Laboratories, test kitchens and research groups want a robot that can hand over, fetch and hold light things next to people, and that can be wheeled to the next bench. We are a small robotics firm that builds such robots to order, one or two per customer and about 60 a year. Details change between orders, so little money may be tied up before the first robot ships.

The product is a seven-axis, force-controlled arm with a two-finger gripper on a wheeled base. People will touch it, lean over it and guide it by hand, so it must feel contact and yield. It works indoors on level, dry floors, without a cable to the wall and without being bolted down. Two people must be able to lift it into a car.

| Need | Target or limit |
|---|---|
| Payload, at full reach in any direction | 2 kg |
| Reach, shoulder axis to fingertips | at least 800 mm |
| Working height | 0.7 to 1.3 m above the floor, at least 500 mm out from the shoulder |
| Grip | 30 N on each finger, 18 mm travel each |
| Driving speed | at least 0.7 m/s |
| Running time | 3 h at a mean draw of 150 W, 48 V supply |
| Plan size, arm upright | at most 480 × 480 mm |
| Mass | at most 50 kg |
| Stability | stands free with 2 kg at full reach, also during an emergency stop |
| Emergency stop | category 1 of IEC 60204-1; no part of the arm may sink afterwards |
| Works cost | at most €12,000 at 60 a year |

The designer's answer:

**What 2 kg at arm's length asks of each joint**

I take 386 mm from shoulder to elbow, 373 mm from elbow to wrist, 56 mm between the two wrist axes and 92 mm to the fingertips: 907 mm stretched. With the shoulder 723 mm above the floor, the fingertips still reach 700 mm out at a height of 1.3 m.

At the shoulder the payload asks for 2 × 9.81 × 0.907 = 17.8 N m. With the arm's own weight I estimate 36 N m, to be confirmed by weighing. At the elbow it is 2 × 9.81 × 0.521 = 10.2 N m, plus about 4 for the forearm and wrist. The upper arm's roll axis sees the same 14 N m when the elbow is bent square. Forearm roll needs 3.0 N m with the wrist bent, wrist pitch 2.9 and the last axis 1.8.

**Drives beside the joints, not in them**

Force control wants a low gear ratio, so that contact shows in the motor current. A high-ratio gear in each joint would give the torque, but its friction hides light contact. I therefore choose flat actuators with one 8:1 planetary stage. An actuator 96 mm across gives 9.2 N m rated, too little for the shoulder or elbow directly, so these joints get toothed belts.

A 20-tooth pinion on a 120-tooth pulley gives the shoulder 9.2 × 6 × 0.97 = 53.5 N m against 36. Pulleys of 44 teeth give upper-arm roll and elbow 19.6 N m against 14. Base yaw carries no weight on a level floor; 60 teeth give it 26.8 N m for acceleration. The drivers limit these actuators to 15 N m, since that already pulls the 15 mm belt with 15 / 0.0159 = 940 N.

The shoulder's actuator hangs 315 mm below its joint beside the column, where only base yaw has to move it. A 70 mm actuator of 4 N m turns the forearm in line. A second one sits near the elbow and drives wrist pitch through a long 1:1 belt, giving 3.9 N m against 2.9; at the wrist itself its weight would load every joint behind it. The last axis is a bought 3 N m unit.

The same large actuator drives each wheel directly. Six large and two small ones per robot mean 480 a year in two sizes. That serves the cost aim: we make the housings and buy stators, magnets, gears and bearings.

**Metal where belts pull, nylon where hands touch**

Nylon creeps under a steady belt pull. At shoulder, upper arm and elbow an aluminium spine therefore holds both the actuator and the bearing cartridge; a milled bridge does this for base yaw. Only the wrist's lighter belt pulls on nylon, at the forearm's root and fork; how often its eccentric must make up for creep is to be tested. Each of the first four joints turns on a hollow 35 mm shaft in two thin bearings. In the common cartridge they stand 116 mm apart, so 36 N m of bending puts 310 N on each. The links are aluminium tubes of 62 and 46 mm with 1.5 mm walls, bonded to nylon end fittings.

From covers and housings to wheels and fingers, there are 38 different nylon pieces. Even at €5,000 a mould that is €190,000, or about €3,200 a robot in the first year, a quarter of the cost aim. They are printed in PA12 powder instead, which needs no supports and allows ducts and undercuts. Where a screw needs a thread in nylon, it runs in a brass insert or a trapped nut. Shafts and cartridges are turned, spines and bridge milled from plate, and flat steel pieces cut by laser, except the thick chassis, which is cut by plasma.

**A small base that must not fall over**

Outriggers would break the 480 mm limit, so the weight has to lie low. The chassis is a 25 mm steel plate: 0.10 m² × 0.025 m × 7850 = 19.6 kg. I estimate that the base then holds 55 N m over its weakest edge against the arm's 36. In aluminium the plate would be 12.9 kg lighter. At about 0.1 m from that edge this costs 13 N m and leaves 6 N m for a stop instead of 19.

The wheels stand 346 mm apart. Two castors sit close inside the rear corners and are shimmed until all four wheels bear. The column stands 58 mm off the centre line because both links lie to one side of it, 104 and 21 mm away. Facing forward, the arm is then about over the middle.

**Fingers that stay straight when the hand hangs upside down**

One servo turns a 12-tooth pinion between two racks, so the fingers move equally. It gives 0.7 / (2 × 0.006) = 58 N a finger before friction. The fingers' backs slide on a steel rail. Their heels run on a chin below it, with a T in a slot so that an inverted load can't lift them off. An elastic band takes up the backlash.

**Cables through the joints, and a stop under power**

A six-core trunk carries 48 V, 12 V, brake supply and CAN through the hollow shafts. It parts at a fused board under each belt cover of the arm. At the forearm a coil of over two turns takes up the roll. Base yaw and forearm roll could wind up their cables when pushed by hand, so both have end stops just past their range.

A sudden cut of power at speed could tip the robot. On a stop all drives therefore ramp down in 1 s, the brakes close on the standing arm, and timers cut the brake supply at 1.3 s and the bus at 1.7 s. The brakes hold 9 N m at the pinion: 54 N m at the shoulder and 19.8 at elbow and upper-arm roll. One stop button is on the base, the other 0.6 m up on the shoulder case.

**Building and repairing**

Actuators, gripper, forearm and elbow are built as units and joined from the hand inward. The first four joints' belts are tensioned with jack screws, each before its own joint's brake, if any, goes on; the wrist's belt with an eccentric. The base cover is in quarters, which come off with the arm in place. With the arm propped and the shoulder's cover, brake and belt off, its actuator slides out downward. The bonded links can't be taken apart and are replaced whole.

**Check against the brief**

- Payload: by calculation every axis has the torque. Forearm roll and wrist pitch have the least in hand, 4 and 3.9 N m against about 3.3 and 3.2 with the hand's own weight. Both actuators are held by nylon, which carries off little heat, so a steady hold isn't shown until their temperature has been worked out. At 30 N a finger, 2 kg is held by friction only above a coefficient of 19.6 / 60 = 0.33, to be tested on smooth things.
- Reach: met, 907 mm.
- Working height: met, 700 mm out at 1.3 m and about 900 at 0.7 m.
- Grip: travel met, 18 mm a finger. The force is met if friction takes less than 28 of the 58 N, to be measured at the fingertips; otherwise a stronger servo is needed.
- Driving speed: met, 1000°/s on 114 mm wheels is 0.99 m/s.
- Running time: met by calculation, 48 V × 12 Ah / 150 W = 3.84 h with a new battery and 3.07 h with one aged to 80%. With 10 Ah it would be 3.2 h at first and 2.56 h at 80%. The battery's case is 103 mm high and sets the height of the front deck, 155 mm above the floor.
- Plan size: met with the arm facing forward, 377 × 417 mm including wheels and the upper stop button. With base yaw turned to the rear, the elbow drive overhangs and the width exceeds 500 mm, which misses the limit. The buyer must be asked whether parking it facing forward is enough; if not, the elbow drive must move inward.
- Mass: met by estimate, about 41.5 kg, to be weighed. Two people then lift about 21 kg each, but handles for it are still to be designed. Up to the limit, 8.5 kg are left for a larger chassis, ballast, brakes, buffer and handles. Each 0.01 m² added to the steel plate takes 2 kg of it, so whether the 50 kg still hold must be worked out with the new stance.
- Stability: met by estimate standing still, 36 against 55 N m. The stop ramp is to be tested; two fast axes together would use up the margin, so the controller has to share it. With the loaded arm stretched, a push of 19 / 0.723 = 26 N at shoulder height can tip the base, so beside people the need is missed. Wheels and castors must stand as far out as the 480 mm allow, for which a new chassis and base cover have to be worked out, and a push test must show how much ballast is needed besides.
- Emergency stop: the category 1 sequence is provided, to be tested. The demand that nothing sinks is missed beyond the elbow. Shoulder, upper-arm roll and elbow have brakes; forearm roll and both wrist axes have none, to keep the forearm slim, and sink slowly on shorted windings. All three must get spring-applied brakes, which thicken the forearm and add to the shoulder's 36 N m; by how much is to be worked out. If the battery itself cuts out there is no ramp, the base can rock and the wrist is free. The loss of the battery must then trigger the same stop, fed for 1.7 s by a buffer between the battery and the relays that cut the bus; the buffer's size is to be worked out.
- Feeling contact and yielding: not shown. Gear and belt make 48:1 at the shoulder, and the bought last axis has 36:1. The lightest touch felt and the force of a collision must be measured, and speeds limited to suit.
- Works cost: not costed, so the €12,000 are open until all parts and hours are priced. Printed covers, two actuator sizes and stock belts serve it.

One more point is open: the end stops are unpadded and need inspection after a hit at speed. Their strength in such a hit must be worked out; if it falls short, they need buffers.

**It can still tip, and its wrist still sinks**

The wider stance, ballast, wrist brakes, battery buffer and handles aren't in the model that follows, and they hold up its release.

design.py (build123d, millimetres) builds the pieces and their assembly, and ends with product, the parts list, where each made piece names the folder of its shop programs. Its other words: bodies: what moves as one, the first standing still; joins: how the copies of a body hold; joints: a tree, each at 0 in the pose drawn; couples: gears, screws, belts and cables; rolls: how it runs on the floor; springs: their two ends; cables: drawn only; order: each copy with the way it comes from, and how far; show: about six seconds of the product at work; along: threaded on before the wire is fixed; yearly: how many are made in a year; spec: the ratings, loads, sizes and flows of such a product; drives: what moves each axis; tools: tool points with their payload. Part 1 of 5:

FILE: design.py
"""Seven-axis force-controlled arm on a wheeled base."""

import functools
import math
from collections import defaultdict
from types import SimpleNamespace as Sizes

from build123d import *


# ---------------------------------------------------------------- axes and links
SHOULDER_Z = 723  # floor to J2
SHOULDER_SIDE, SHOULDER_OFFSET = 104, 39  # J3 from the column along J2, and beside J2
UPPER_ARM = 386
ELBOW_SIDE, ELBOW_OFFSET = 83, 33  # J5 from the upper arm along J4, and beside J4
FOREARM, WRIST_DROP = 373, 7
WRIST = 56  # J6 to J7
POSE = dict(J1=-2.5, J2=25.7, J3=3.5, J4=-126.5, J5=14, J6=6, J7=52)  # from the arm standing straight up
LIMIT = dict(J1=170, J2=110, J3=160, J4=140, J5=160, J6=100, J7=90)
# The controller keeps J4 within 137 while the J6 actuator faces the upper arm.

SHOULDER = Pos(0, 0, SHOULDER_Z) * Rot(Z=POSE["J1"])
HOUSING = SHOULDER * Pos(0, -SHOULDER_SIDE, 0) * Rot(Y=POSE["J2"]) * Pos(-SHOULDER_OFFSET, 0, 0)
UPPER = HOUSING * Rot(Z=POSE["J3"])
ELBOW = UPPER * Pos(0, ELBOW_SIDE, UPPER_ARM) * Rot(Y=POSE["J4"]) * Pos(ELBOW_OFFSET, 0, 0)
FORE = ELBOW * Rot(Z=POSE["J5"])
HAND = FORE * Pos(-WRIST_DROP, 0, FOREARM) * Rot(Y=POSE["J6"])
GRIP = HAND * Pos(0, 0, WRIST) * Rot(X=POSE["J7"])

# ---------------------------------------------------------------- fits and fasteners
PLAY = 0.3  # on the diameter, between a print and what it locates
BOND = 0.4  # on the diameter, for a print bonded with epoxy
SEAM = 0.2
NIP = 0.005  # on the radius, of a bearing's seat
LEAD = 0.5  # lead-in chamfer
SEAT_PLAY, PULLEY_PLAY = 0.02, 0.08  # off a shaft's diameter, under its loose bearing and under its pulley
REAM_STOCK, REAM_SHORT = 0.2, 0.5  # what the drill leaves for the reamer, and how far the reamer stops short of the drill's cone
# Every screw is set with medium thread locker.
CLEAR = {2: 2.4, 2.5: 2.9, 3: 3.4, 4: 4.5, 5: 5.5, 6: 6.6, 8: 9}
PITCH = {2: 0.4, 2.5: 0.45, 3: 0.5, 4: 0.7, 5: 0.8, 6: 1, 8: 1.25}
CAP_HEAD = {2: (3.8, 1.5), 2.5: (4.5, 2), 3: (5.5, 2.5), 4: (7, 3), 5: (8.5, 4), 6: (10, 5), 8: (13, 6)}  # across, key
BUTTON_HEAD = {2.5: (4.7, 1.5), 3: (5.7, 2), 4: (7.6, 2.5), 5: (9.5, 3)}
SUNK_HEAD = 2.24  # x d, ISO 10642
INSERT = {2: 4, 2.5: 4, 3: 6, 4: 8, 5: 8, 6: 8}  # length of the heat-set insert

LARGE = Sizes(name="Large", d=96, pilot=52, bearing=(35, 46, 5), ring_gear=(50, 43), tube=55, stator=77, magnets=84, bell=87, room=91,
              boss=64, board=55, cap_circle=47, bolt=4, bolts=6, bolt_circle=76, first_bolt=0, output_circle=16, rated=9.2, peak=22,
              grams=dict(stator=125, magnets=45, ring=32, carrier=75, bearing=20))
SMALL = Sizes(name="Small", d=70, pilot=36, bearing=(20, 31, 5), ring_gear=(34, 29), tube=38, stator=52, magnets=58, bell=61, room=65,
              boss=52, board=45, cap_circle=38, bolt=3, bolts=4, bolt_circle=54, first_bolt=45, output_circle=13.5, rated=4, peak=10,
              grams=dict(stator=62, magnets=28, ring=16, carrier=32, bearing=12))
PLANETARY = 8
PILOT_Z, OUTPUT_Z, FRONT_WALL_Z = 2, 3, -6
BEARING_Z, GEAR_Z, TUBE_Z, CORE_Z = -4, -14, -16, -8  # inside of the actuator
BELL_RIM_Z, BELL_Z, BELL_BACK_Z, BELL_HUB_Z = -8.5, -18.5, -20, -27.5
LID_Z, BODY_Z, BOARD_Z, BOSS_Z, CAP_Z = -22.5, -28.5, -33, -35, -37
BOARD_T, POST_D, SUN_D, CENTRE_D = 1.2, 6, 6.02, 9
CASE_SCREW_Z, CASE_SCREW_ANGLES = -25.5, (20, 140, 260)
CAP_SCREW = 2
REAR_RIM = 0.45  # the rear housing's rim, over the rotor's room
RACE_Z = BEARING_Z + 5 - 0.02  # what is bolted to the output has a lip, which centres it and nips the bearing's inner ring
NOTCH_W, NOTCH_Z = 20, -31  # two windows in front of the driver's sockets: the supply's toward -x, the encoder's and brake's toward -y
SIDE_SOCKET_X = 5  # the encoder's socket; the brake's lies as far to the other side
PHASE_HOLE_D, BUSH_BORE, PHASE_LEAD, PHASE_PAD_PITCH = 6, 4.7, 1.3, 3
PHASE_GROOVE, PHASE_GROOVE_DEPTH = 7, 1.2  # the phase leads are potted in it, clear of the rotor

# ---------------------------------------------------------------- belt stages: z = 0 is the shaft's flange face, +z toward the pulley, +x toward the actuator
TOOTH_PITCH, PITCH_LINE, BELT_BACK = 5, 0.57, 1.7  # HTD 5M
TOOTH_DEPTH, TOOTH_ROOT_R, TOOTH_FLARE, TOOTH_TIP_R = 2.16, 1.56, 7, 0.5  # the HTD 5M pulley's groove
PINION_TEETH, BELT_W, TEETH_Z, TEETH_W, RIM_T, RIM_H = 20, 15, 9, 16, 1.5, 2
PLATE_T, SLOT_TRAVEL, COVER_WALL = 6, 1.5, 2  # the plate reaches PLATE_T to each side of the actuator's face
JACK_Z, JACK_SEAT, JACK_LENGTH, JACK_ROOM = -2, 58, 12, 10
DUCT_X, DUCT_SIZE = 41, (7, 22)  # the cables' way through a plate
KEY_W, KEY_H, KEY_L, KEY_DEPTH = 10, 6, 16, 3.7  # DIN 6885-3 B for a 35 mm shaft, set in retaining compound
SPINE_T, SPINE_STEP, SPINE_FLOOR = 8, 36, 13  # an aluminium spine takes each belt's pull from the actuator to the cartridge
BRANCH_X, BRANCH_W, BRANCH_T, BRANCH_SPACER, BRANCH_SCREWS = (-26, 5), 58, 1.6, 3, [(0, -23), (0, 23)]  # the boards at which the trunk parts and branches
MINI_FIT, MICRO_FIT = Sizes(pegs=(-4.2, 4.2), peg_x=6.6, high=10), Sizes(pegs=(0,), peg_x=4.6, high=7.4)  # six-pole Molex sockets; peg_x counts from the mouth
ARM_SOCKETS = dict(trunk=(15, MINI_FIT), drop=(0, MICRO_FIT), out=(-15, MINI_FIT))  # y along the board's -x edge
ELBOW_SOCKETS = dict(trunk=(21.5, MINI_FIT), drop=(6.8, MICRO_FIT), forearm=(-7.5, MICRO_FIT), roll=(-21.8, MICRO_FIT))
BRAKE_D, BRAKE_Z, BRAKE_T, BRAKE_EAR_T, BRAKE_POSTS = 93, 26, 18, 8, (60, 180, 300)
BRAKE_TORQUE = 9  # N m at the pinion: it holds one and a half times the stretched, loaded arm. The motors do the stopping, and it closes at rest
BRAKE_SQUARE, BRAKE_THREAD, PINION_NOSE = 19, 8, (24.5, 31)  # the pinion's nose (across, end) is the square hub that the brake's disc slides on
PINION_FLANGE, FLANGE_BOND = (38, 2), 0.2
BELT_PEAK, BELT_EFFICIENCY = dict(Large=15, Small=6), 0.97  # N m at the pinion, to which the driver limits a belt's actuator
ENCODER_T, ENCODER_HEAD_T = 6, 1.6
FLANGE_T = 5  # of a cartridge


def pitch_radius(teeth):
    return teeth * TOOTH_PITCH / (2 * math.pi)


def centres(big, small, length):
    """Centre distance of two pulleys for a stock belt."""
    a, b, c = pitch_radius(big), pitch_radius(small), length / 3
    for _ in range(20):
        lean = math.asin((a - b) / c)
        c = (length - math.pi * (a + b) - 2 * lean * (a - b)) / (2 * math.cos(lean))
    return round(c, 1)


def spindle(name, face, pins):
    """A hollow shaft in two 6807 bearings; face is the z of the actuator's mounting face. Spring pins between the flange's screws carry the torque."""
    nut_z = face + TEETH_Z + TEETH_W + RIM_T
    return Sizes(name=name, bearing=(35, 47, 7), bore=25, flange=60, flange_t=4, bolt=4, circle=48, start=10, end=face + 3, sleeve=51, lip=44,
                 collar=70, collar_circle=62, nut=(52, 8), nut_z=nut_z, length=nut_z + 9, face=face, pin=(5, 14), pins=pins, head_turn=-60)


SHORT, LONG = spindle("Joint", 130, 3), spindle("Shoulder", 150, 6)
ROLL = Sizes(name="Roll", bearing=(25, 37, 7), bore=16, flange=46, flange_t=4, bolt=3, circle=37, start=9, end=56, sleeve=42, lip=34,
             collar=56, collar_circle=49, nut=(38, 7), nut_z=62, length=83, stub=22.5, stub_z=71, flats=19.9, pin=(4, 10), pins=3, head_turn=210)


def stage(name, axle, teeth, belt, plane, **more):
    return Sizes(name=name, axle=axle, face=axle.face, teeth=teeth, belt=belt, c=centres(teeth, PINION_TEETH, belt), plane=plane, **more)


J1_FLANGE_Z, J2_FLANGE_Y, J3_FLANGE_Z, J4_FLANGE_Y, J5_FLANGE_Z = 217, -60, 27, 47, 33
J1 = stage("J1", SHORT, 60, 440, Plane((0, 0, J1_FLANGE_Z), (0, -1, 0), (0, 0, -1)), jack=125, brake=False)
J2 = stage("J2", LONG, 120, 1000, Plane((0, J2_FLANGE_Y, 0), (0, 0, -1), (0, 1, 0)), jack=128, brake=True, lobes=(108, 61), depth=53)
J3 = stage("J3", SHORT, 44, 390, Plane((0, 0, J3_FLANGE_Z), (1, 0, 0), (0, 0, -1)), jack=210, brake=True, lobes=(42, 51.5), depth=72, waist=85, rim_screws=(135, 225), waist_screw=(1, 61))
J4 = stage("J4", SHORT, 44, 355, Plane((0, J4_FLANGE_Y, UPPER_ARM), (0, 0, -1), (0, -1, 0)), jack=150, brake=True, lobes=(45.5, 51.5), depth=72, waist=45, rim_screws=(112, 248), waist_screw=(-1, 51))
J2_RIM_SCREWS, J2_SIDE_SCREWS = (97, 180, 263), (74, 98, 232)
RIM_SCREW, RIM_SCREW_Z = 2.5, -2
SKIN_T, SPINE_LEAD_WAY = 3, 30
SPINE_W, SPINE_WINDOW, SPINE_BOSS, SPINE_END, SPINE_EAR_R, SPINE_EARS, SPINE_FOOT = 60, 24, 80, 92, 46, (60, 135, 225, 300), (225, 21)
# the shafts' flange faces, each in the link that it turns
J2_OUT = Plane((SHOULDER_OFFSET, SHOULDER_SIDE + J2_FLANGE_Y, 0), (0, 0, -1), (0, 1, 0))
J3_OUT = J3.plane
J4_OUT = Plane((-ELBOW_OFFSET, J4_FLANGE_Y - ELBOW_SIDE, 0), (0, 0, -1), (0, -1, 0))
J5_PLANE = Plane((0, 0, J5_FLANGE_Z), (1, 0, 0), (0, 0, -1))
SPIGOT_L = 3
J2_STOP_X, J2_BRANCH = 115, (165, -21)  # the upper stop button, 0.6 m above the floor, and the branch board in the shoulder case
CASE_SEAMS, COVER_STEP = (96, 200), 2  # lines across the shoulder cover's rim; the two-lobed covers' rims step up round their actuators

# ---------------------------------------------------------------- base
BASE_Y, BASE_W, BASE_FRONT, BASE_REAR, DECK_FRONT = -58, 402, -185, 178, -94
FRONT_R, DECK_R, REAR_R = 100, 88, 172
SKIRT_Z, LOW_DECK_Z, DECK_Z, BASE_WALL, BASE_EDGE = 15, 155, 205, 2, 2.5  # the low deck clears the battery
SEAM_X, SEAM_Y, TAPE_W, TAPE_T = -4, 3, 10, 0.3
LID_X, LID_Y, LID_H = -139, (-190, -57), 16
# With 2 kg at full reach the arm overturns with 36 N m; the base holds 55 N m over its weakest edge, the castors trailing inward. The rest is what a stop's ramp may use.
CHASSIS_Z, CHASSIS_T, CHASSIS_INSET = 15, 25, 4
CHASSIS_TOP = CHASSIS_Z + CHASSIS_T
COVER_LUGS = [(-172, -125), (-172, -25), (-172, 22), (-24, -246), (-24, 130), (20, -245), (20, 129), (85, -225), (165, -62), (156, 22)]
LUG, PEG, COVER_SCREW, COVER_SCREW_Z = (24, 4), (6, 5), 3, 28  # the quarters stand on pegs, and are screwed to the chassis's edge under the tapes and at the back
WHEEL_X, WHEEL_D, WHEEL_W, WHEEL_FACE, WHEEL_GAP = -142, 114, 38, 144, 10  # WHEEL_FACE: the actuator's face from the centre line
ARCH_D, FAIRING_DROP = 126, 6  # a fairing's lower half hangs by FAIRING_DROP, so that its quarter lifts off the pegs
FAIRING, FAIRING_BLEND = ((8, 103), (-31, 103), (-49, 80)), 20  # z and diameter, about a wheel's actuator, from the tyre to where it runs out in the front wall
RIM_D, WHEEL_WEB, WASHER_T = 102, 16, 2
HUB_CAP_D, HUB_CAP_T, HUB_CAP_CIRCLE, HUB_CAP_TURN = 108, 6, 50, 27
WHEEL_BOLTS_X, WHEEL_NOTCH_X, WHEEL_PLATE_END, NOTCH_R = (-84, -60), -96, -48, 10
WHEEL_DOWEL, WHEEL_DOWELS_X, WHEEL_DOWEL_Z, DOWEL_FIT = (4, 16), (-90, -54), 34.5, 0.02  # two dowels set each axle's height; tight in the chassis, sliding in the plate
DOWEL_SLOT = (4.04, 0.5)  # the second one lies in a slot along the line of the two: its width, and its travel to each side
CHOCK_X, CHOCK_Y, CHOCK_H = (-205, -57), (148, 218), 57
CHOCK_RAMP, CHOCK_TOE, SOLE_T = 25, 19, 1.5  # the tyre climbs a ramp and presses the rubber sole on the floor
REAR_CENTRE = (BASE_REAR - REAR_R, BASE_Y + BASE_W / 2 - REAR_R)
LEFT_CENTRE = (REAR_CENTRE[0], 2 * BASE_Y - REAR_CENTRE[1])
CASTOR_REACH, CASTOR_ANGLES = 143, (-12, 48)  # close inside the cover's rear corners, the right one wide because the column stands on that side
CASTOR_H, CASTOR_STEM, CASTOR_WHEEL, CASTOR_TRAIL, CASTOR_HOLE = 60, 18, (32, 18), 9, 58
CASTOR_SHIM = 1  # each castor's pack is chosen on a surface plate, from 0 to 2 in steps of 0.1, so that all four wheels bear
CASTOR_DECK_Z = CASTOR_H + CASTOR_SHIM
DECK_T, DECK_ARM, DECK_POSTS = 5, 40, [(102, -118), (140, -74), (82, 36), (124, 36)]
BRIDGE_T, BRIDGE_POSTS, SPACER_D = 18, [(x, y) for x in (-42, 40) for y in (-52, 52)], 16  # in J1's frame
BATTERY, BATTERY_X, BATTERY_EAR = (94, 168, 103), -113, 16
BATTERY_SCREWS = [(BATTERY_X + x, BASE_Y + y) for x in (-30, 30) for y in (-92, 92)]
POWER_BOARD, POWER_HOLES, POWER_AT, POWER_T = (92, 140), (84, 132), (114, BASE_Y), 1.6
REAR_PLUGS = {"J1": -30, "left wheel": -13, "battery": 6, "computer": 26}  # x on the power board, along its -y edge
FRONT_PLUGS = {"arm": -30, "upper stop": -15.5, "right wheel": -1, "switch": 13, "reset": 22.5, "stop": 32.5}  # and along its +y edge
DRIVE_PLUGS, PLUG_PEG_Y, PLUG_PITCH = ("J1", "left wheel", "arm", "right wheel"), 63.4, 4.2  # Mini-Fit Jr plugs
COMPUTER_PEG, FUSE_PEG = (2.35, 65.4), (14.4, -40.3)  # eight-pole Micro-Fit plug, ATO fuse holder
LOW_POST, HIGH_POST, COMPUTER_H = 20, 35, 32
STOP_ANGLE, STOP_Z, STOP_HOLE, STOP_PANEL, STOP_DEPTH = 62, 160, 22.3, 4, 32  # IEC 60947-5-1 panel hole
PORT_ANGLE, PORT_Z, PORT_L = 32, 105, 34  # the network socket that the lead on the deck runs to
SWITCH_AT, RESET_AT, CHARGE_AT, DECK_HOLE, GROMMET_D = (-42, 105), (-17, 105), (-42, 75), (62, 22), 16
TRUNK_D, TRUNK_Z, CLIP_AT = 5, CHASSIS_TOP + 4, (10, 36)  # a clip holds the trunk cable under J1
PULLEY_STOP = Sizes(d=5, length=20, seat=14, x=-40.5)  # J1's end stop: a hardened dowel in the pulley, at the end of the spoke opposite the key
CHASSIS_STOP = Sizes(d=8, length=35, seat=16, x=43.5)  # it meets this one, in J1's frame, just past either end of the range

# ---------------------------------------------------------------- column and shoulder
COLUMN_D, COLUMN_Z, NECK_L = 100, 184, 95
COLUMN_WALL, COLUMN_BORE, COLUMN_SOCKET = 2.5, 96, 44  # both ends are bored to size
FOOT_LIP, FOOT_WEB, FOOT_BORE = 3, 8, 80
FOOT_SCREW_Z, HUB_SCREW_Z, HUB_SPIGOT = 193, -117, 40
HUB_WALL, HUB_EDGE, HUB_BLEND, HUB_BORE, HUB_BOSS = 4.5, 8, 16, (85, 64), 13  # the bore of its spigot and of its waist, and the bosses for its inserts
HUB_BULGE = ((40, -50), (53, 35), (49.5, 84))  # (radius, y) on the drum's arc, from the arm's side to the plate
NECK_FOOT = (98, 3)  # the collar that stands on the column
NECK = ((-92, 49, 49, 49), (-80, 41.5, 41, 47), (-68, 40, 37, 76), (-56, 41, 35, 122), (-44, 42, 35, 145), (-32, 43, 35, 152), (-20, 43, 35, 152))  # z, half width, and reach toward the arm and the plate
HUB_LEAD_AT, HUB_LEAD_D = (62, -54), 14  # (y, z) at which the lead leaves the neck's side
CASE_LEAD_AT, CASE_DROP_X = (89, 68), 254  # it enters the plate, in J2's frame

# ---------------------------------------------------------------- upper arm
HOUSING_D, HOUSING_TOP, HOUSING_RIB = 82, 16.5, (35, 48)
LUG_D, LUG_Y, PLUG_D, PLUG_H = 46, -37, 24, 4.5
PAD_D, PAD_T, WIRE_BORE, PLUG_CATCH, BARB = 62, 14, 17, 12, 0.55
UPPER_D, UPPER_CORE, CORE_WALL, UPPER_Z = 68, 62, 1.5, (25, 329)
UPPER_WAVES = ((76, 105), (247, 275))  # lowest and highest point of each scalloped edge
UPPER_SEAM, CLIP_Z = -87, 142
COLLAR_FLOOR, NUT_RING = 11, (34, 58, 5)
CORE_NOTCH, CORE_KEY = (6, 4), 5.7  # a key on each end fitting clocks it in a notch of the core
SEAM_LINE = 0.4
ELBOW_D, ELBOW_END, ELBOW_BLEND = 78, 41, 3
ELBOW_PAD_D, ELBOW_BOSS, ELBOW_SKIRT = 72, (48, 40), (6, 26)  # a skirt runs from the pad on the J4 shaft into the boss beside the roll housing

# ---------------------------------------------------------------- forearm
ROLL_D, ROLL_FRONT, ROLL_FLANGE, ROLL_FLANGE_Z, ROLL_FLANGE_T = 74, 24.5, 96, -41, 5
ROLL_CAP_D, ROLL_CAP_Z, ROLL_ROOM, ROLL_DUCT_X = 86, -115, 67, -31
ROLL_SCREW_CIRCLE, MOUNT_SCREW_ANGLE, CAP_SCREW_ANGLE = 86, -24, -11
MOUNT_FLOAT, MOUNT_WASHER = 1.2, (2.7, 6, 0.5)  # the J5 mount floats in wide holes until the coupling has centred it on the shaft
MOUNT_PIN, MOUNT_PIN_CIRCLE, MOUNT_PIN_ANGLE, MOUNT_PIN_DEPTH = (3, 8), 82, 36, 3.5  # the flange is then drilled through the mount's lugs, and spring pins take J5's torque
MOUNT_EAR_D, MOUNT_NUT, MOUNT_NUT_SEAT, WIDE_WASHER = 92, (5, 2), 2.4, (3.2, 9, 0.8)
J5_FACE, COUPLING_D, COUPLING_FLOOR, COUPLING_SOCKET = 105, 34, 4, (22.6, 20)  # along J5_PLANE
COUPLING_SCREW_Z, COUPLING_WINDOW_Z, COUPLING_WINDOW = 76.5, 90.5, 12
VENT_W, VENT_PITCH = 3, 8
ROLL_STOP = Sizes(at=90, width=26, flank=20, overrun=3, deep=5, groove=6, play=0.4)  # J5's end stop: just past either end of the range, a tooth under the forearm root meets one in a groove of the roll housing
FORE_D, FORE_CORE, FORE_Z = 52, 46, (138, 325)
FORE_WAVES = ((153, 169), (293, 307))
J6_TEETH, J6_BELT, J6_BELT_W, J6_FACE_Y = 16, 625, 9, -16
J6_CENTRES = centres(J6_TEETH, J6_TEETH, J6_BELT)
J6_MOTOR_Z = round(FOREARM - math.sqrt(J6_CENTRES**2 - WRIST_DROP**2), 1)
J6_MOTOR = Plane((0, J6_FACE_Y, J6_MOTOR_Z), (0, 0, 1), (0, 1, 0))
J6_PINION_TOP, MAGNET, MAGNET_SEAT, MAGNET_NOSE = 21, (6, 2.5), 1, (7.6, 26)  # a nose lifts the joint encoder's magnet over the pinion's screws
CLAMP_PLATE = (14, 7, 2)  # under each screw of the J6 actuator
WELL_RELIEF = ((3, 24, 45), (-3, 20, 29))  # (aside, from, to): each screw's well is widened where it leaves the root's outer and inner wall, so that no thin lip stands
WRIST_BOARD_X, WRIST_BOARD_W, WRIST_BOARD_SCREWS = (-38, 21), 18, [(-8, -5.5), (8, 5.5)]  # about the encoder chip, 1.5 over the magnet
WRIST_BOARD = Plane((0, 15.5, J6_MOTOR_Z), (0, 0, 1), (0, -1, 0))  # its parts face the pinion
WRIST_SOCKETS = dict(trunk=(WRIST_BOARD_X[0], 0), drop=(-22, 0), encoder=(-9, 3.6), out=(WRIST_BOARD_X[1], 0))  # their mouths
DIVIDER_Y, ROOT_SPIGOT, DUCT_WALL, DUCT_PLUG = (6, 7.5), 28, 1.2, 8  # a wall parts the wrist's leads from the belt, from the hatch to the pulley
WRIST_LEADS = dict(black=Sizes(d=4, eye=(4, 12.5), y=9.7), red=Sizes(d=2.5, eye=(-4, 13.2), y=13.2))
CAM_D, CAM_THROW, CAM_SWING, CAM_TAB, CAM_RELIEF = 44, 2.5, 32, (6, 35), 6.4
J6_LEAD_X = -42
BELT_HATCH_Y, BELT_HATCH_W, BELT_HATCH_Z, BELT_WINDOW_W = 21.5, 25, (41, 136), 19  # on the far side
HATCH_SEAT_Y, HATCH_LEG, HATCH_WING_T = 24, 9, 3
FORK_SOCKET, FORK_GAP, FORK_NOSE = 18, 25, 14
FORK_X, FORK_STEP, FORK_CHAMFER = (-21, 16.5), 5, 7  # the cheeks' lower and upper edges, which start FORK_STEP past the core
FORK_HOLE, FORK_HOLE_ANGLE = 4.5, -44
FORK_FLAT, SWING_ROOM = -24, 0.6  # the drum comes to lie by a flat on the underside
PIN_D, PIN_L, PIN_Y, PIN_HEAD = 8, 35, -19, (13, 5.5)  # ISO 7379

# ---------------------------------------------------------------- wrist and gripper: x is up along J7, z is forward
TONGUE_D, TONGUE_W, CHEEK_T = 50, 24, 7
GUSSET_Z, GUSSET_Y, GUSSET_TIP = 15.8, 5, (18, 12)  # behind the cheek a gusset runs from the neck's corner to (z, x), clear of the belt
BAND_D, DRUM_D, BAND_X, DRUM_X, BAND_SEAM = 67, 62, (-26.5, -5.5), -42, -20.5
J7_MOTOR, J7_FACE, J7_CIRCLE, J7_OUTPUT, J7_OUTPUT_CIRCLE = (50, 29), -10, 41, 26, 17
J7_PLANE = Plane((J7_FACE, 0, WRIST), (0, 0, 1), (1, 0, 0))
GRIP_W, GRIP_X, GRIP_FRONT, GRIP_EDGE = 58, (-5, 19.5), 45, 1.5
GRIP_WALL, GRIP_SLOT = 2.5, (3.5, 13.5)  # the front is open between the rail and the roof's lip
CHIN_X, CHIN_BACK, CHIN_W = -24, 34.2, (41, 52)  # the fingers' heels bear on it
GRIP_LID, GRIP_LID_T, GRIP_LID_Z = 32, 4, (-2, 36)  # z of the centre of its round end, and of its front
GEAR_X, GEAR_MODULE, GEAR_TEETH, GEAR_SHIFT, RACK_Z = 7, 1, 12, 0.3, (36, 41)
GEAR_SQUARE, GEAR_BACKLASH, RACK_BACKLASH, SERVO_SHAFT = 3.5, 0.05, 0.16, 5
RACK_BACK, RACK_RIB, RACK_GAPS, RACK_CORNER, STROKE = 10.4, (2.4, 2), (-7, 2), 3, 18  # the racks slide in grease
RACK_TAIL, RACK_LEG_Y = {1: 26, -1: 22.5}, (23, 28)  # the upper rack's leg comes down past the lower rack's tail
TAB_X, TAB_Y, TAB_Z = (-11.5, -6.5), (13.5, 23.5), 51  # the tab that a finger is bonded on
LID_SCREW_X, LID_SCREW_Z, LID_LEG_W = 12.5, GRIP_LID_Z[0], 6.5
SERVO, SERVO_FACE, SERVO_SCREW_Y, SERVO_TORQUE, SERVO_PEAK = (14, 26, 31), 33, 11, 0.7, 1.1
RAIL = (7, GRIP_W, 2)
FINGER_ROOT, FINGER_TIP, FINGER_LOW, FINGER_EDGE = GRIP_FRONT + SEAM, 92, -26, 2.5
FINGER_TOP = ((55, -2.5), (70, -10.5), (90, -15.5))  # (z, x) on the hollow arc of its top
FINGER_FLANK = ((27, FINGER_ROOT), (22.5, 66), (5.5, FINGER_TIP))  # (y, z) on the arc of its outer face
HOOK_X, HOOK_ROOT, HOOK_T = -44, 83, 5.5
PAD_THICK, PALM_Y, PALM_Z, PALM_R = 2, 11.5, (58, 80), 16  # the hollow that holds round things
POST_AT, FINGER_POST_D, POST_TOP = (22, 48.6), 6, 15
POST_FOOT = ((-6, 11.5, (19.5, 51.1)), (-1, 8.4, (21.2, 49.6)), (5, FINGER_POST_D, POST_AT))  # x, diameter and centre of the sections by which it flares into the finger
ELASTIC_X, ELASTIC_CORD, ELASTIC_SEAT = 10, 1.5, 5.2
HEEL_X, HEEL_Y, HEEL_T = -14, 3, 4  # the heel stays on the chin at full stroke
RUNNER_X, RUNNER_W, RUNNER_Z = -18, (3, 7), (39, 42)  # a T on each heel (neck, head) slides in a greased slot, and keeps the heel from lifting off the chin
RUNNER_LIFT = 0.5  # play over its head, so that the racks carry the grip
FINGER_RECESS_X, FINGER_RECESS_Z, FINGER_RECESS_DEPTH = (-22.5, -18.5), (47.5, 84), 0.6


# ================================================================ features used by many pieces
CUT = Mode.SUBTRACT
ALONG_X = Plane((0, 0, 0), (0, 1, 0), (1, 0, 0))  # sketch in (y, z)
ALONG_Y = Plane((0, 0, 0), (0, 0, 1), (0, 1, 0))  # sketch in (z, x)


def polar(r, angle, about=(0, 0)):
    return about[0] + r * math.cos(math.radians(angle)), about[1] + r * math.sin(math.radians(angle))


def numbers(vector, digits=5):
    return [round(v, digits) + 0.0 for v in vector]


def circle_of(d, count, first=0, about=(0, 0)):
    return [polar(d / 2, first + 360 * k / count, about) for k in range(count)]


def radial(angle, r, z, about=(0, 0)):
    """A plane on a cylinder, looking outward."""
    return Plane((*polar(r, angle, about), z), (0, 0, 1), (*polar(1, angle), 0))


def within(outer, plane):
    """A plane given in outer's coordinates."""
    return Plane(outer.location * plane.location)


def facing(on, at, z, way=1):
    """A plane at a point of another, looking along its z or against it."""
    return within(on, Plane((*at, z), (1, 0, 0), (0, 0, way)))


def prism(sketch, z0, z1, on=Plane.XY, mode=Mode.ADD):
    extrude([face.moved(on.offset(z0).location) for face in sketch.faces()], amount=z1 - z0, dir=on.z_dir, mode=mode)


def rod(d, z0, z1, at=((0, 0),), on=Plane.XY, mode=Mode.ADD):
    with BuildSketch() as s:
        with Locations(*at):
            Circle(d / 2)
    prism(s.sketch, z0, z1, on, mode)


def bore(d, z0, z1, at=((0, 0),), on=Plane.XY):
    rod(d, z0, z1, at, on, CUT)


def slot(d, travel, z0, z1, at, on=Plane.XY):
    """Holes drawn out along x, by travel to each side."""
    with BuildSketch() as s:
        with Locations(*at):
            SlotCenterToCenter(2 * travel, d)
    prism(s.sketch, z0, z1, on, CUT)


def outline(points):
    with BuildSketch() as s:
        Polygon(*points, align=None)
    return s.sketch


def block(x, y, z, on=Plane.XY, mode=Mode.ADD):
    (x0, x1), (y0, y1) = sorted(x), sorted(y)
    prism(outline([(x0, y0), (x1, y0), (x1, y1), (x0, y1)]), *sorted(z), on, mode)


def turned(profile, on=(Plane.XY,), mode=Mode.ADD):
    """A half section of (radius, z) points, revolved about each plane's z."""
    section = outline(profile).faces()[0].moved(Plane.XZ.location)
    add([Solid.revolve(section, 360, Axis.Z).moved(plane.location) for plane in on], mode=mode)


def broken(profile):
    """A half section in which a third number chamfers that corner."""
    points = []
    for before, corner, after in zip([profile[-1], *profile], profile, [*profile[1:], profile[0]]):
        for other in (before, after) if len(corner) > 2 else ():
            far = math.dist(corner[:2], other[:2])
            points.append(tuple(round(corner[k] + (other[k] - corner[k]) * corner[2] / far, 4) for k in (0, 1)))
        if len(corner) == 2:
            points.append(corner)
    return points


def countersink(d, depth, planes):
    """Clearance holes for flush ISO 10642 screws, under planes that look outward."""
    head, hole = SUNK_HEAD * d / 2, CLEAR[d] / 2
    turned([(0, 1), (head, 1), (head, 0), (hole, hole - head), (hole, -depth), (0, -depth)], planes, CUT)


def insert_holes(d, planes, past=2.5):
    """Holes for heat-set inserts, with room for the screw's tip."""
    r, deep = (d + 1) / 2, INSERT[d]
    turned([(0, 1), (r, 1), (r, -deep), (CLEAR[d] / 2, -deep), (CLEAR[d] / 2, -deep - past), (0, -deep - past)], planes, CUT)


def tapped_holes(d, thread, drilled, planes):
    """Blind tapped holes that end in the drill's point."""
    core = (d - PITCH[d]) / 2
    turned([(0, 1), (d / 2, 1), (d / 2, -thread), (core, -thread), (core, -drilled), (0, -drilled - 0.6 * core)], planes, CUT)


def stop_hole(pin, plane):
    """A blind hole, reamed tight for a stop's dowel, which is pressed down to where the reamer ends."""
    r, core, drilled = (pin.d - DOWEL_FIT) / 2, (pin.d - REAM_STOCK) / 2, pin.seat + REAM_SHORT
    turned([(0, 1), (r, 1), (r, -pin.seat), (core, -pin.seat), (core, -drilled), (0, -drilled - 0.6 * core)], [plane], CUT)


def lead_in(d, plane, size=0.8):
    turned([(0, 0), (d / 2 + size, 0), (d / 2, -size), (0, -size)], [plane], CUT)


def spigot(d, length, plane):
    turned(broken([(0, -0.5), (d / 2, -0.5), (d / 2, length, 0.8), (0, length)]), [plane])


def teardrop(big, small, c):
    """Two circles, c apart along x, and their tangents."""
    lean = math.degrees(math.acos((big - small) / c))
    a, b = polar(big, lean), polar(small, lean, (c, 0))
    with BuildSketch() as s:
        with BuildLine():
            ThreePointArc(a, (-big, 0), (a[0], -a[1]))
            Line((a[0], -a[1]), (b[0], -b[1]))
            ThreePointArc((b[0], -b[1]), (c + small, 0), b)
            Line(b, a)
        make_face()
    return s.sketch


def waist_centre(j):
    a, b = (r + j.waist for r in j.lobes)
    x = (a * a - b * b + j.c**2) / (2 * j.c)
    return x, math.sqrt(a * a - x * x)


def cover_outline(j, inset=0.0):
    """A belt cover seen along its joint: a teardrop, or two lobes with a hollow waist."""
    big, small = (r - inset for r in j.lobes)
    if not hasattr(j, "waist"):
        return teardrop(big, small, j.c)
    x, y = waist_centre(j)
    a, b = polar(big, math.degrees(math.atan2(y, x))), polar(small, math.degrees(math.atan2(y, x - j.c)), (j.c, 0))
    narrow = y - j.waist - inset
    with BuildSketch() as s:
        with BuildLine():
            ThreePointArc(a, (-big, 0), (a[0], -a[1]))
            ThreePointArc((a[0], -a[1]), (x, -narrow), (b[0], -b[1]))
            ThreePointArc((b[0], -b[1]), (j.c + small, 0), b)
            ThreePointArc(b, (x, narrow), a)
        make_face()
    return s.sketch


def rim_screw_planes(j, inset=0.0):
    """Where a cover's screws enter its rim, in the stage's frame."""
    big, z = j.lobes[0] - inset, j.face + RIM_SCREW_Z
    if hasattr(j, "waist"):
        (side, along), (x, y) = j.waist_screw, waist_centre(j)
        angle = side * math.degrees(math.acos((x - along) / j.waist))
        return [*(radial(a, big, z) for a in j.rim_screws), radial(angle, -j.waist - inset, z, (x, side * y))]
    lean = math.degrees(math.acos((j.lobes[0] - j.lobes[1]) / j.c))
    sides = [radial(side * lean, big, z, polar(far, side * (lean - 90))) for side in (1, -1) for far in J2_SIDE_SCREWS]
    return [*(radial(a, big, z) for a in J2_RIM_SCREWS), *sides]


def tip_radius(teeth):
    return round(pitch_radius(teeth) - PITCH_LINE, 2)


def tooth_flank(teeth, grow=0.0):
    """One side of the groove on the x axis, or of a line that stands off it: root, start and end of the straight flank, middle and end of the tip's round."""
    tip, reach = tip_radius(teeth), TOOTH_ROOT_R + TOOTH_TIP_R
    root, inward = (tip - TOOTH_DEPTH + TOOTH_ROOT_R, 0), TOOTH_FLARE + 90
    along, across = polar(root[0], -TOOTH_FLARE)
    corner = polar(math.sqrt((tip - TOOTH_TIP_R) ** 2 - (across + reach) ** 2) - along, TOOTH_FLARE, polar(reach, inward, root))
    crest = math.degrees(math.atan2(corner[1], corner[0]))
    return [*(polar(TOOTH_ROOT_R - grow, angle, root) for angle in (180, inward)), *(polar(TOOTH_TIP_R + grow, angle, corner) for angle in (inward - 180, -45, crest))]


def toothed(teeth, grow=0.0):
    """The outline of an HTD 5M pulley."""
    step, left = 360 / teeth, tooth_flank(teeth, grow)
    right = [tuple(Vector(x, -y).rotate(Axis.Z, step))[:2] for x, y in left]
    with BuildLine(mode=Mode.PRIVATE) as tooth:
        ThreePointArc((left[1][0], -left[1][1]), *left[:2])
        for flank in (left, right):
            Line(*flank[1:3])
            ThreePointArc(*flank[2:])
        ThreePointArc(left[-1], polar(tip_radius(teeth) + grow, step / 2), right[-1])
    with BuildSketch() as s:
        make_face([edge.rotate(Axis.Z, k * step) for k in range(teeth) for edge in tooth.edges()])
    return s.sketch


def tooth_gaps(teeth):
    with BuildSketch() as s:
        Circle(tip_radius(teeth) + RIM_H + 1)
        add(toothed(teeth), mode=CUT)
    return s.sketch


def bolt_points(a, about=(0, 0)):
    return circle_of(a.bolt_circle, a.bolts, a.first_bolt, about)


def flange_points(axle):
    return circle_of(axle.circle, 6, 30)


def collar_points(axle):
    return circle_of(axle.collar_circle, 6, 30 if axle is ROLL else 0)


def pin_points(axle):
    return circle_of(axle.circle, axle.pins)


def spine_pin_points(axle):
    return circle_of(axle.collar_circle, axle.pins, 30)


def inner_ring_d(bearing):
    return round(bearing[0] + 0.32 * (bearing[1] - bearing[0]), 1)


def race_lip(a, play=0.02):
    """Inner and outer radius of the lip on what is bolted to an actuator's output."""
    return (a.bearing[0] + play) / 2, math.floor(inner_ring_d(a.bearing)) / 2


def jack_plane(j, far):
    return radial(j.jack, far, j.face + JACK_Z, (j.c, 0))


# ================================================================ actuators, in two sizes
def front_housing_profile(a):
    seat, gear = a.bearing[1] / 2 - NIP, a.ring_gear[0] / 2
    return broken([(seat - 1.5, PILOT_Z), (a.pilot / 2 - 0.02, PILOT_Z, LEAD), (a.pilot / 2 - 0.02, 0), (a.d / 2, 0, LEAD), (a.d / 2, BODY_Z, 1),
                   (a.room / 2 + 0.5, BODY_Z, 0.3), (a.room / 2 + 0.5, LID_Z), (a.room / 2, LID_Z), (a.room / 2, TUBE_Z), (gear, TUBE_Z, LEAD), (gear, BEARING_Z),
                   (seat, BEARING_Z, 0.3), (seat, BEARING_Z + a.bearing[2]), (seat - 1.5, BEARING_Z + a.bearing[2])])


def phase_angle(a):
    """The leads cross the front wall half way between two mounting screws."""
    return a.first_bolt - 180 / a.bolts


def phase_groove(a):
    return polar(a.room / 2 + PHASE_GROOVE_DEPTH - PHASE_GROOVE / 2, phase_angle(a))


def front_housing(a):
    with BuildPart() as p:
        turned(front_housing_profile(a))
        step, wall = a.tube / 2 + 2, a.room / 2
        turned([(a.tube / 2, TUBE_Z), (wall, TUBE_Z), (wall, FRONT_WALL_Z), (step, FRONT_WALL_Z), (step, CORE_Z), (a.tube / 2, CORE_Z)], mode=CUT)
        bore(a.bolt, FRONT_WALL_Z, 0, bolt_points(a))
        bore(PHASE_GROOVE, BODY_Z, FRONT_WALL_Z, [phase_groove(a)])
        countersink(CAP_SCREW, 3, [radial(angle, a.d / 2, CASE_SCREW_Z) for angle in CASE_SCREW_ANGLES])
    return p.part


def rear_housing_profile(a):
    rim = a.room / 2 + REAR_RIM
    return broken([(10.5 - NIP, LID_Z, 0.3), (rim, LID_Z, 0.3), (rim, BODY_Z), (a.boss / 2, BODY_Z), (a.boss / 2, BOSS_Z), (a.board / 2 + 0.75, BOSS_Z),
                   (a.board / 2 + 0.75, BOARD_Z), (9, BOARD_Z), (9, BELL_HUB_Z), (10.5 - NIP, BELL_HUB_Z)])


def cap_points(a):
    return circle_of(a.cap_circle, 4, 45)


def phase_hole(a):
    return a.board / 2 - 3, 0


def phase_pad(a, k):
    return phase_hole(a)[0] - 1, k * PHASE_PAD_PITCH


def board_room(a):
    """The driver's room, with four posts standing out of its wall."""
    with BuildSketch() as s:
        Circle(a.board / 2 + 0.75)
        with PolarLocations(a.cap_circle / 2 + 3, 4, 45):
            SlotCenterToCenter(6, POST_D, mode=CUT)
        fillet([v for v in s.vertices() if math.hypot(v.X, v.Y) > a.board / 2 and abs(v.Y) > 1], 2.6)
    return s.sketch


def rear_housing(a):
    with BuildPart() as p:
        turned(rear_housing_profile(a))
        prism(board_room(a), BOARD_Z, BODY_Z, mode=CUT)
        for angle in (0, 90):
            block((-a.boss / 2 - 1, -a.board / 2 + 2), (-NOTCH_W / 2, NOTCH_W / 2), (BOSS_Z, BODY_Z), Plane.XY.rotated((0, 0, angle)), CUT)
        bore(PHASE_HOLE_D, BODY_Z, LID_Z, [phase_hole(a)])
        tapped_holes(CAP_SCREW, 6, 7.5, [facing(Plane.XY, at, BOARD_Z, -1) for at in cap_points(a)])
        tapped_holes(CAP_SCREW, 5, 6.5, [radial(angle, a.room / 2 + REAR_RIM, CASE_SCREW_Z) for angle in CASE_SCREW_ANGLES])
    return p.part


def bell_profile(a):
    """The hub takes the sun shaft from the front and the encoder magnet from behind."""
    return broken([(SUN_D / 2, BELL_Z, 0.3), (a.magnets / 2 + 0.02, BELL_Z), (a.magnets / 2 + 0.02, BELL_RIM_Z, 0.3), (a.bell / 2, BELL_RIM_Z), (a.bell / 2, BELL_BACK_Z, LEAD),
                   (7.2, BELL_BACK_Z), (7.2, LID_Z), (6, LID_Z), (6, BELL_HUB_Z - 2, 0.3), (SUN_D / 2, BELL_HUB_Z - 2)])


def bell_holes(a):
    return round(a.magnets * 0.2), circle_of(round(a.magnets * 0.6), 6)


def bell(a):
    with BuildPart() as p:
        turned(bell_profile(a))
        d, points = bell_holes(a)
        bore(d, BELL_BACK_Z, BELL_Z, points)
    return p.part


def actuator_cap(a):
    with BuildPart() as p:
        rod(a.boss, CAP_Z, BOSS_Z)
        countersink(CAP_SCREW, 3, [facing(Plane.XY, at, CAP_Z, -1) for at in cap_points(a)])
    return p.part


def driver_board(a):
    with BuildPart() as p:
        rod(a.board, 0, BOARD_T)
        bore(2.2, 0, BOARD_T, cap_points(a))
    return p.part


def make_large_front_housing():
    return front_housing(LARGE)


def make_small_front_housing():
    return front_housing(SMALL)


def make_large_rear_housing():
    return rear_housing(LARGE)


def make_small_rear_housing():
    return rear_housing(SMALL)


def make_large_rotor_bell():
    return bell(LARGE)


def make_small_rotor_bell():
    return bell(SMALL)


def make_large_cap():
    return actuator_cap(LARGE)


def make_small_cap():
    return actuator_cap(SMALL)


def make_large_driver_board():
    return driver_board(LARGE)


def make_small_driver_board():
    return driver_board(SMALL)


# ================================================================ shafts, cartridges and pulleys
def shaft_profile(s):
    """The first bearing is pressed on; the second slides, and the lock nut clamps both against the sleeve between them.
    The thread stands at its major diameter, without the 6g allowance that lets the bearing pass"""
    seat, shoulder, seat_end = s.bearing[0] / 2, math.floor(inner_ring_d(s.bearing)) / 2, s.start + s.bearing[2] + 1
    loose, under, pulley_z = seat - SEAT_PLAY / 2, seat - PULLEY_PLAY / 2, s.end + ENCODER_T
    sliding = [(loose, s.nut_z - 1)] if s is ROLL else [(loose, pulley_z - 1), (under, pulley_z), (under, s.nut_z - 1)]
    tail = [(seat, s.stub_z, 1), (s.stub / 2, s.stub_z), (s.stub / 2, s.length, LEAD)] if s is ROLL else [(seat, s.length, 1)]
    return broken([(s.bore / 2, 0, LEAD), (s.flange / 2, 0, LEAD), (s.flange / 2, s.flange_t, LEAD), (shoulder, s.flange_t), (shoulder, s.start), (seat + NIP, s.start),
                   (seat + NIP, seat_end), (loose, seat_end + 1), *sliding, (seat, s.nut_z), *tail, (s.bore / 2, s.length, LEAD if s is ROLL else 1)])

def keyway_span(s):
    """Its round ends lie beyond the square-ended key, which bears along its whole length."""
    return s.face + TEETH_Z - KEY_W / 2, s.face + TEETH_Z + KEY_L + KEY_W / 2


def key_outline(first, last):
    with BuildSketch() as s:
        with Locations((0, (first + last) / 2)):
            SlotOverall(last - first, KEY_W, rotation=90)
    return s.sketch


def shaft(s):
    with BuildPart() as p:
        turned(shaft_profile(s))
        bore(CLEAR[s.bolt], 0, s.flange_t, flange_points(s))
        bore(s.pin[0], 0, s.flange_t, pin_points(s))
        if s is ROLL:
            for side in (1, -1):
                block((-s.stub, s.stub), (side * s.flats / 2, side * s.stub), (s.stub_z, s.length), mode=CUT)
        else:
            prism(key_outline(*keyway_span(s)), s.bearing[0] / 2 - KEY_DEPTH, s.bearing[0], ALONG_X, CUT)
    return p.part


def cartridge_profile(s):
    seat, wide = s.bearing[1] / 2 - NIP, s.bearing[2]
    return broken([(seat, s.start, 0.3), (s.sleeve / 2, s.start, LEAD), (s.sleeve / 2, s.end - FLANGE_T), (s.collar / 2, s.end - FLANGE_T, LEAD), (s.collar / 2, s.end, LEAD),
                   (seat, s.end, 0.3), (seat, s.end - wide), (s.lip / 2, s.end - wide), (s.lip / 2, s.start + wide), (seat, s.start + wide)])


def cartridge(s):
    with BuildPart() as p:
        turned(cartridge_profile(s))
        bore(CLEAR[s.bolt], s.end - FLANGE_T, s.end, collar_points(s))
    return p.part


def race_sleeve_profile(s):
    """Spaces the inner rings as the cartridge spaces the outer ones"""
    inside, outside, start, end = s.bearing[0] / 2 + 0.1, s.bearing[0] / 2 + 1.5, s.start + s.bearing[2], s.end - s.bearing[2]
    return [(inside, start), (outside, start), (outside, end), (inside, end)]


def race_sleeve(s):
    with BuildPart() as p:
        turned(race_sleeve_profile(s))
    return p.part


def sleeve_guide(s):
    """Keeps the loose sleeve within half a millimetre of the axis until the shaft is in"""
    return tube(s.lip - 1, (s.lip - s.bearing[0] - 4.2) / 2, 1, 7)


def make_joint_guide():
    return sleeve_guide(SHORT)


def make_roll_guide():
    return sleeve_guide(ROLL)


def make_joint_sleeve():
    return race_sleeve(SHORT)


def make_shoulder_sleeve():
    return race_sleeve(LONG)


def make_roll_sleeve():
    return race_sleeve(ROLL)


def make_joint_shaft():
    return shaft(SHORT)


def make_shoulder_shaft():
    return shaft(LONG)


def make_roll_shaft():
    return shaft(ROLL)


def make_joint_cartridge():
    return cartridge(SHORT)


def make_shoulder_cartridge():
    return cartridge(LONG)


def make_roll_cartridge():
    return cartridge(ROLL)


def pinion_sizes(a):
    """Teeth, the z at which they start and end, and the nose's diameter and end."""
    return (PINION_TEETH, TEETH_Z, TEETH_Z + TEETH_W, *PINION_NOSE) if a is LARGE else (J6_TEETH, -J6_FACE_Y - J6_BELT_W / 2 - 0.5, J6_PINION_TOP, *MAGNET_NOSE)


def pinion_profile(a):
    """A large pinion guides its belt between its foot and its flange; at J6, pinion and pulley have a rim each."""
    teeth, start, top, nose, end = pinion_sizes(a)
    tip, (seat, race) = tip_radius(teeth), race_lip(a)
    foot = [(race, start)] if a is LARGE else [(race, OUTPUT_Z), (tip + RIM_H, OUTPUT_Z, LEAD), (tip + RIM_H, start)]
    return broken([(0, OUTPUT_Z), (seat, OUTPUT_Z), (seat, RACE_Z, 0.2), (race, RACE_Z), *foot, (tip, start), (tip, top), (nose / 2, top), (nose / 2, end, LEAD if a is LARGE else 0.2), (0, end)])


def output_points(a):
    return circle_of(a.output_circle, 4, 45)


def pinion(a):
    teeth, start, top, nose, end = pinion_sizes(a)
    with BuildPart() as p:
        turned(pinion_profile(a))
        prism(tooth_gaps(teeth), start, top, mode=CUT)
        bore(CLEAR[a.bolt], OUTPUT_Z, end, output_points(a))
        if a is LARGE:
            for angle in range(0, 360, 90):
                block((BRAKE_SQUARE / 2, nose), (-nose, nose), (top, end), Plane.XY.rotated((0, 0, angle)), CUT)
        else:  # for the magnet of J6's joint encoder
            bore(MAGNET[0] + 0.1, end - MAGNET_SEAT, end)
    return p.part


def make_pinion():
    return pinion(LARGE)


def make_wrist_pinion():
    return pinion(SMALL)


def pinion_flange_outline():
    with BuildSketch() as hub:
        Rectangle(BRAKE_SQUARE + FLANGE_BOND, BRAKE_SQUARE + FLANGE_BOND)
        Circle((PINION_NOSE[0] + FLANGE_BOND) / 2, mode=Mode.INTERSECT)
    with BuildSketch() as s:
        Circle(PINION_FLANGE[0] / 2)
        add(hub.sketch, mode=CUT)
    return s.sketch


def make_pinion_flange():
    """Bonded on the pinion's square once the belt is on"""
    with BuildPart() as p:
        prism(pinion_flange_outline(), 0, PINION_FLANGE[1])
    return p.part


def pulley_profile(teeth):
    tip, hole, top = tip_radius(teeth), SHORT.bearing[0] / 2, TEETH_W + RIM_T
    return broken([(hole, 0, LEAD), (tip, 0, 0.3), (tip, TEETH_W), (tip + RIM_H, TEETH_W), (tip + RIM_H, top, 0.3), (hole, top, LEAD)])


def pulley_windows(teeth):
    """Six windows between spokes."""
    with BuildSketch() as s:
        Circle(tip_radius(teeth) - 6)
        Circle(27, mode=CUT)
        with PolarLocations(tip_radius(teeth) / 2, 6):
            Rectangle(tip_radius(teeth), 6, mode=CUT)
        fillet(s.vertices(), 5.5)
    return s.sketch


def pulley(teeth):
    with BuildPart() as p:
        turned(pulley_profile(teeth))
        prism(tooth_gaps(teeth), 0, TEETH_W, mode=CUT)
        block((0, SHORT.bearing[0] / 2 + KEY_H - KEY_DEPTH + 0.1), (-KEY_W / 2, KEY_W / 2), (0, TEETH_W + RIM_T), mode=CUT)
        if teeth > J3.teeth:
            prism(pulley_windows(teeth), 0, TEETH_W + RIM_T, mode=CUT)
    return p.part


PULLEY_STOP_PLANE = facing(Plane.XY, (PULLEY_STOP.x, 0), TEETH_W + RIM_T)


def make_base_pulley():
    blank = pulley(J1.teeth)
    with BuildPart() as p:
        add(blank)
        stop_hole(PULLEY_STOP, PULLEY_STOP_PLANE)
    return p.part


def make_shoulder_pulley():
    return pulley(J2.teeth)


def make_arm_pulley():
    return pulley(J3.teeth)


def nut_ring_outline():
    with BuildSketch() as s:
        Circle(NUT_RING[1] / 2)
        Circle(NUT_RING[0] / 2, mode=CUT)
    return s.sketch


def make_nut_ring():
    """Takes the J3 flange's screws behind the root collar's floor, which carries the whole arm's bending"""
    with BuildPart() as p:
        prism(nut_ring_outline(), 0, NUT_RING[2])
        bore(SHORT.bolt, 0, NUT_RING[2], flange_points(SHORT))
    return p.part


def cam_outline():
    wide, long = CAM_TAB
    with BuildSketch() as s:
        with Locations((0, -CAM_THROW)):
            Circle(CAM_D / 2)
        with Locations((0, -long / 2)):
            SlotOverall(long, wide, rotation=90)
        Circle(SMALL.pilot / 2 + 0.05, mode=CUT)
    return s.sketch


def make_belt_cam():
    """An eccentric on the J6 actuator's pilot. A push on its tab slides the actuator 1.3 either way and tensions the belt; it locks itself, and takes the belt's pull"""
    with BuildPart() as p:
        prism(cam_outline(), 0, PILOT_Z)
    return p.part


def clamp_plate_outline():
    with BuildSketch() as s:
        SlotOverall(*CLAMP_PLATE[:2])
        Circle(CLEAR[SMALL.bolt] / 2, mode=CUT)
    return s.sketch


def make_clamp_plate():
    """Bridges a slot of the forearm root, and spreads a screw of the J6 actuator over 68 mm2 of the nylon"""
    with BuildPart() as p:
        prism(clamp_plate_outline(), 0, CLAMP_PLATE[2])
    return p.part


COUPLING_Z = (ROLL.stub_z + 0.5, J5_FACE - OUTPUT_Z)
COUPLING_SCREW, COUPLING_MOUTH = radial(-90, COUPLING_D / 2, COUPLING_SCREW_Z), radial(0, COUPLING_D / 2, COUPLING_WINDOW_Z)


def coupling_profile():
    (low, top), (seat, race), lip = COUPLING_Z, race_lip(SMALL), J5_FACE - RACE_Z
    return broken([(0, low), (COUPLING_D / 2, low, LEAD), (COUPLING_D / 2, top, LEAD), (race, top), (race, lip), (seat, lip, 0.2), (seat, top), (0, top)])


def coupling_socket():
    with BuildSketch() as s:
        RectangleRounded(*COUPLING_SOCKET, 5.5)
    return s.sketch


def make_roll_coupling():
    """Centres on the J5 shaft's end and slides over its flats, where a set screw takes up the play; the cable enters the shaft through its window. In J5's frame"""
    low, top = COUPLING_Z
    with BuildPart() as p:
        turned(coupling_profile())
        prism(coupling_socket(), low, top - COUPLING_FLOOR, mode=CUT)
        bore(COUPLING_WINDOW, -10, 0, on=COUPLING_MOUTH)
        bore(4, -10, 0, on=COUPLING_SCREW)
        bore(CLEAR[SMALL.bolt], top - COUPLING_FLOOR, top, output_points(SMALL))
    return p.part


WRIST_TEETH_END = J6_BELT_W / 2 + 0.5


def wrist_pulley_profile():
    """Seats for two 688 bearings. The teeth run on into the tongue as a spline."""
    tip, half, seat = tip_radius(J6_TEETH), TONGUE_W / 2, 8 - NIP
    return broken([(seat, -half, 0.3), (tip, -half, 0.3), (tip, WRIST_TEETH_END), (tip + RIM_H, WRIST_TEETH_END), (tip + RIM_H, half, LEAD),
                   (seat, half, 0.3), (seat, half - 5), (6.5, half - 5), (6.5, 5 - half), (seat, 5 - half)])


def make_wrist_pulley():
    with BuildPart() as p:
        turned(wrist_pulley_profile())
        prism(tooth_gaps(J6_TEETH), -TONGUE_W / 2, WRIST_TEETH_END, mode=CUT)
    return p.part


# ================================================================ chassis and column
CASTORS = [tuple(numbers(polar(CASTOR_REACH, angle, about), 1)) for angle, about in zip(CASTOR_ANGLES, (LEFT_CENTRE, REAR_CENTRE))]


def base_outline(front, radius, inset=0.0):
    with BuildSketch() as s:
        with Locations(((front + BASE_REAR) / 2, BASE_Y)):
            Rectangle(BASE_REAR - front - 2 * inset, BASE_W - 2 * inset)
        fillet(s.vertices().group_by(Axis.X)[-1], REAR_R - inset)
        fillet(s.vertices().group_by(Axis.X)[0], radius - inset)
    return s.sketch


def bridge_post_points():
    return [tuple(J1.plane.from_local_coords((*at, 0)))[:2] for at in BRIDGE_POSTS]


def chassis_outline(stock=0):
    """Stock is what the torch leaves on the two faces for the wheel plates."""
    with BuildSketch() as s:
        add(base_outline(BASE_FRONT, FRONT_R, CHASSIS_INSET))
        for side in (1, -1):
            for x, y, corner in ((WHEEL_PLATE_END + NOTCH_R, WHEEL_FACE + stock, NOTCH_R), (WHEEL_NOTCH_X, WHEEL_FACE + CAP_Z - 4, 4)):
                with Locations((x - 100, BASE_Y + side * (y + 50))):
                    RectangleRounded(200, 100, corner, mode=CUT)
        for at, angle in zip(CASTORS, CASTOR_ANGLES):
            with Locations(polar(CASTOR_HOLE / 2, angle, at)):
                SlotCenterToCenter(CASTOR_HOLE, CASTOR_HOLE, rotation=angle, mode=CUT)
    return s.sketch


def wheel_bolt_planes(side, out=0.0):
    return [Plane((x, BASE_Y + side * (WHEEL_FACE + out), CHASSIS_Z + CHASSIS_T / 2), (1, 0, 0), (0, side, 0)) for x in WHEEL_BOLTS_X]


def wheel_dowel_planes(side, out=0.0):
    return [Plane((x, BASE_Y + side * (WHEEL_FACE + out), WHEEL_DOWEL_Z), (1, 0, 0), (0, side, 0)) for x in WHEEL_DOWELS_X]


DOWEL_HOLE = Sizes(d=WHEEL_DOWEL[0] - DOWEL_FIT, reamed=WHEEL_DOWEL[1] - PLATE_T + 0.5, drill=3.8, drilled=11)
CHASSIS_STOP_PLANE = facing(J1.plane, (CHASSIS_STOP.x, 0), J1_FLANGE_Z - CHASSIS_TOP, -1)


def cover_screw_planes(inset=0.0):
    """Round the skirt, looking outward."""
    ends = [((BASE_FRONT, SEAM_Y - 5), 180), ((SEAM_X + 4.6, BASE_Y - BASE_W / 2), 270), ((SEAM_X - 30, BASE_Y + BASE_W / 2), 90), ((BASE_REAR, -40), 0)]
    return [*(radial(angle, -inset, COVER_SCREW_Z, at) for at, angle in ends), *(radial(angle, REAR_R - inset, COVER_SCREW_Z, REAR_CENTRE) for angle in (14, 76))]


def chassis_taps():
    """Size, length of thread, drilled depth and planes."""
    tops = ((8, 14, 18, bridge_post_points() + DECK_POSTS), (5, 10, 13, BATTERY_SCREWS), (4, 9, 12, [CLIP_AT]))
    return [*((d, thread, drilled, [facing(Plane.XY, at, CHASSIS_TOP) for at in points]) for d, thread, drilled, points in tops), (COVER_SCREW, 10, 12, cover_screw_planes(CHASSIS_INSET)),
            (6, 13, 16, wheel_bolt_planes(1) + wheel_bolt_planes(-1))]


def make_chassis():
    with BuildPart() as p:
        prism(chassis_outline(), CHASSIS_Z, CHASSIS_TOP)
        for taps in chassis_taps():
            tapped_holes(*taps)
        bore(CLEAR[PEG[0]], CHASSIS_Z, CHASSIS_TOP, COVER_LUGS)
        h = DOWEL_HOLE
        turned([(0, 1), (h.d / 2, 1), (h.d / 2, -h.reamed), (h.drill / 2, -h.reamed), (h.drill / 2, -h.drilled), (0, -h.drilled - 0.3 * h.drill)], wheel_dowel_planes(1) + wheel_dowel_planes(-1), CUT)
        stop_hole(CHASSIS_STOP, CHASSIS_STOP_PLANE)
    return p.part


def wheel_plate_holes():
    """Seen along the axle, which is the origin; x is the robot's x, y is up."""
    low = CHASSIS_Z + CHASSIS_T / 2 - WHEEL_D / 2
    return {CLEAR[4]: bolt_points(LARGE), CLEAR[6]: [(x - WHEEL_X, low) for x in WHEEL_BOLTS_X]}


def wheel_plate_dowels():
    """The reamed hole's centre, and the slot's."""
    return [(x - WHEEL_X, WHEEL_DOWEL_Z - WHEEL_D / 2) for x in WHEEL_DOWELS_X]


def wheel_plate_outline():
    end, low = WHEEL_PLATE_END - WHEEL_X, CHASSIS_Z + 3 - WHEEL_D / 2
    with BuildSketch() as s:
        Circle(LARGE.d / 2)
        Polygon((0, low), (end, low), (end, low + 22), (28, 36), (0, 0), align=None)
        fillet(s.vertices().group_by(Axis.X)[-1], 4)
        Circle(LARGE.pilot / 2 + 0.15, mode=CUT)
    return s.sketch
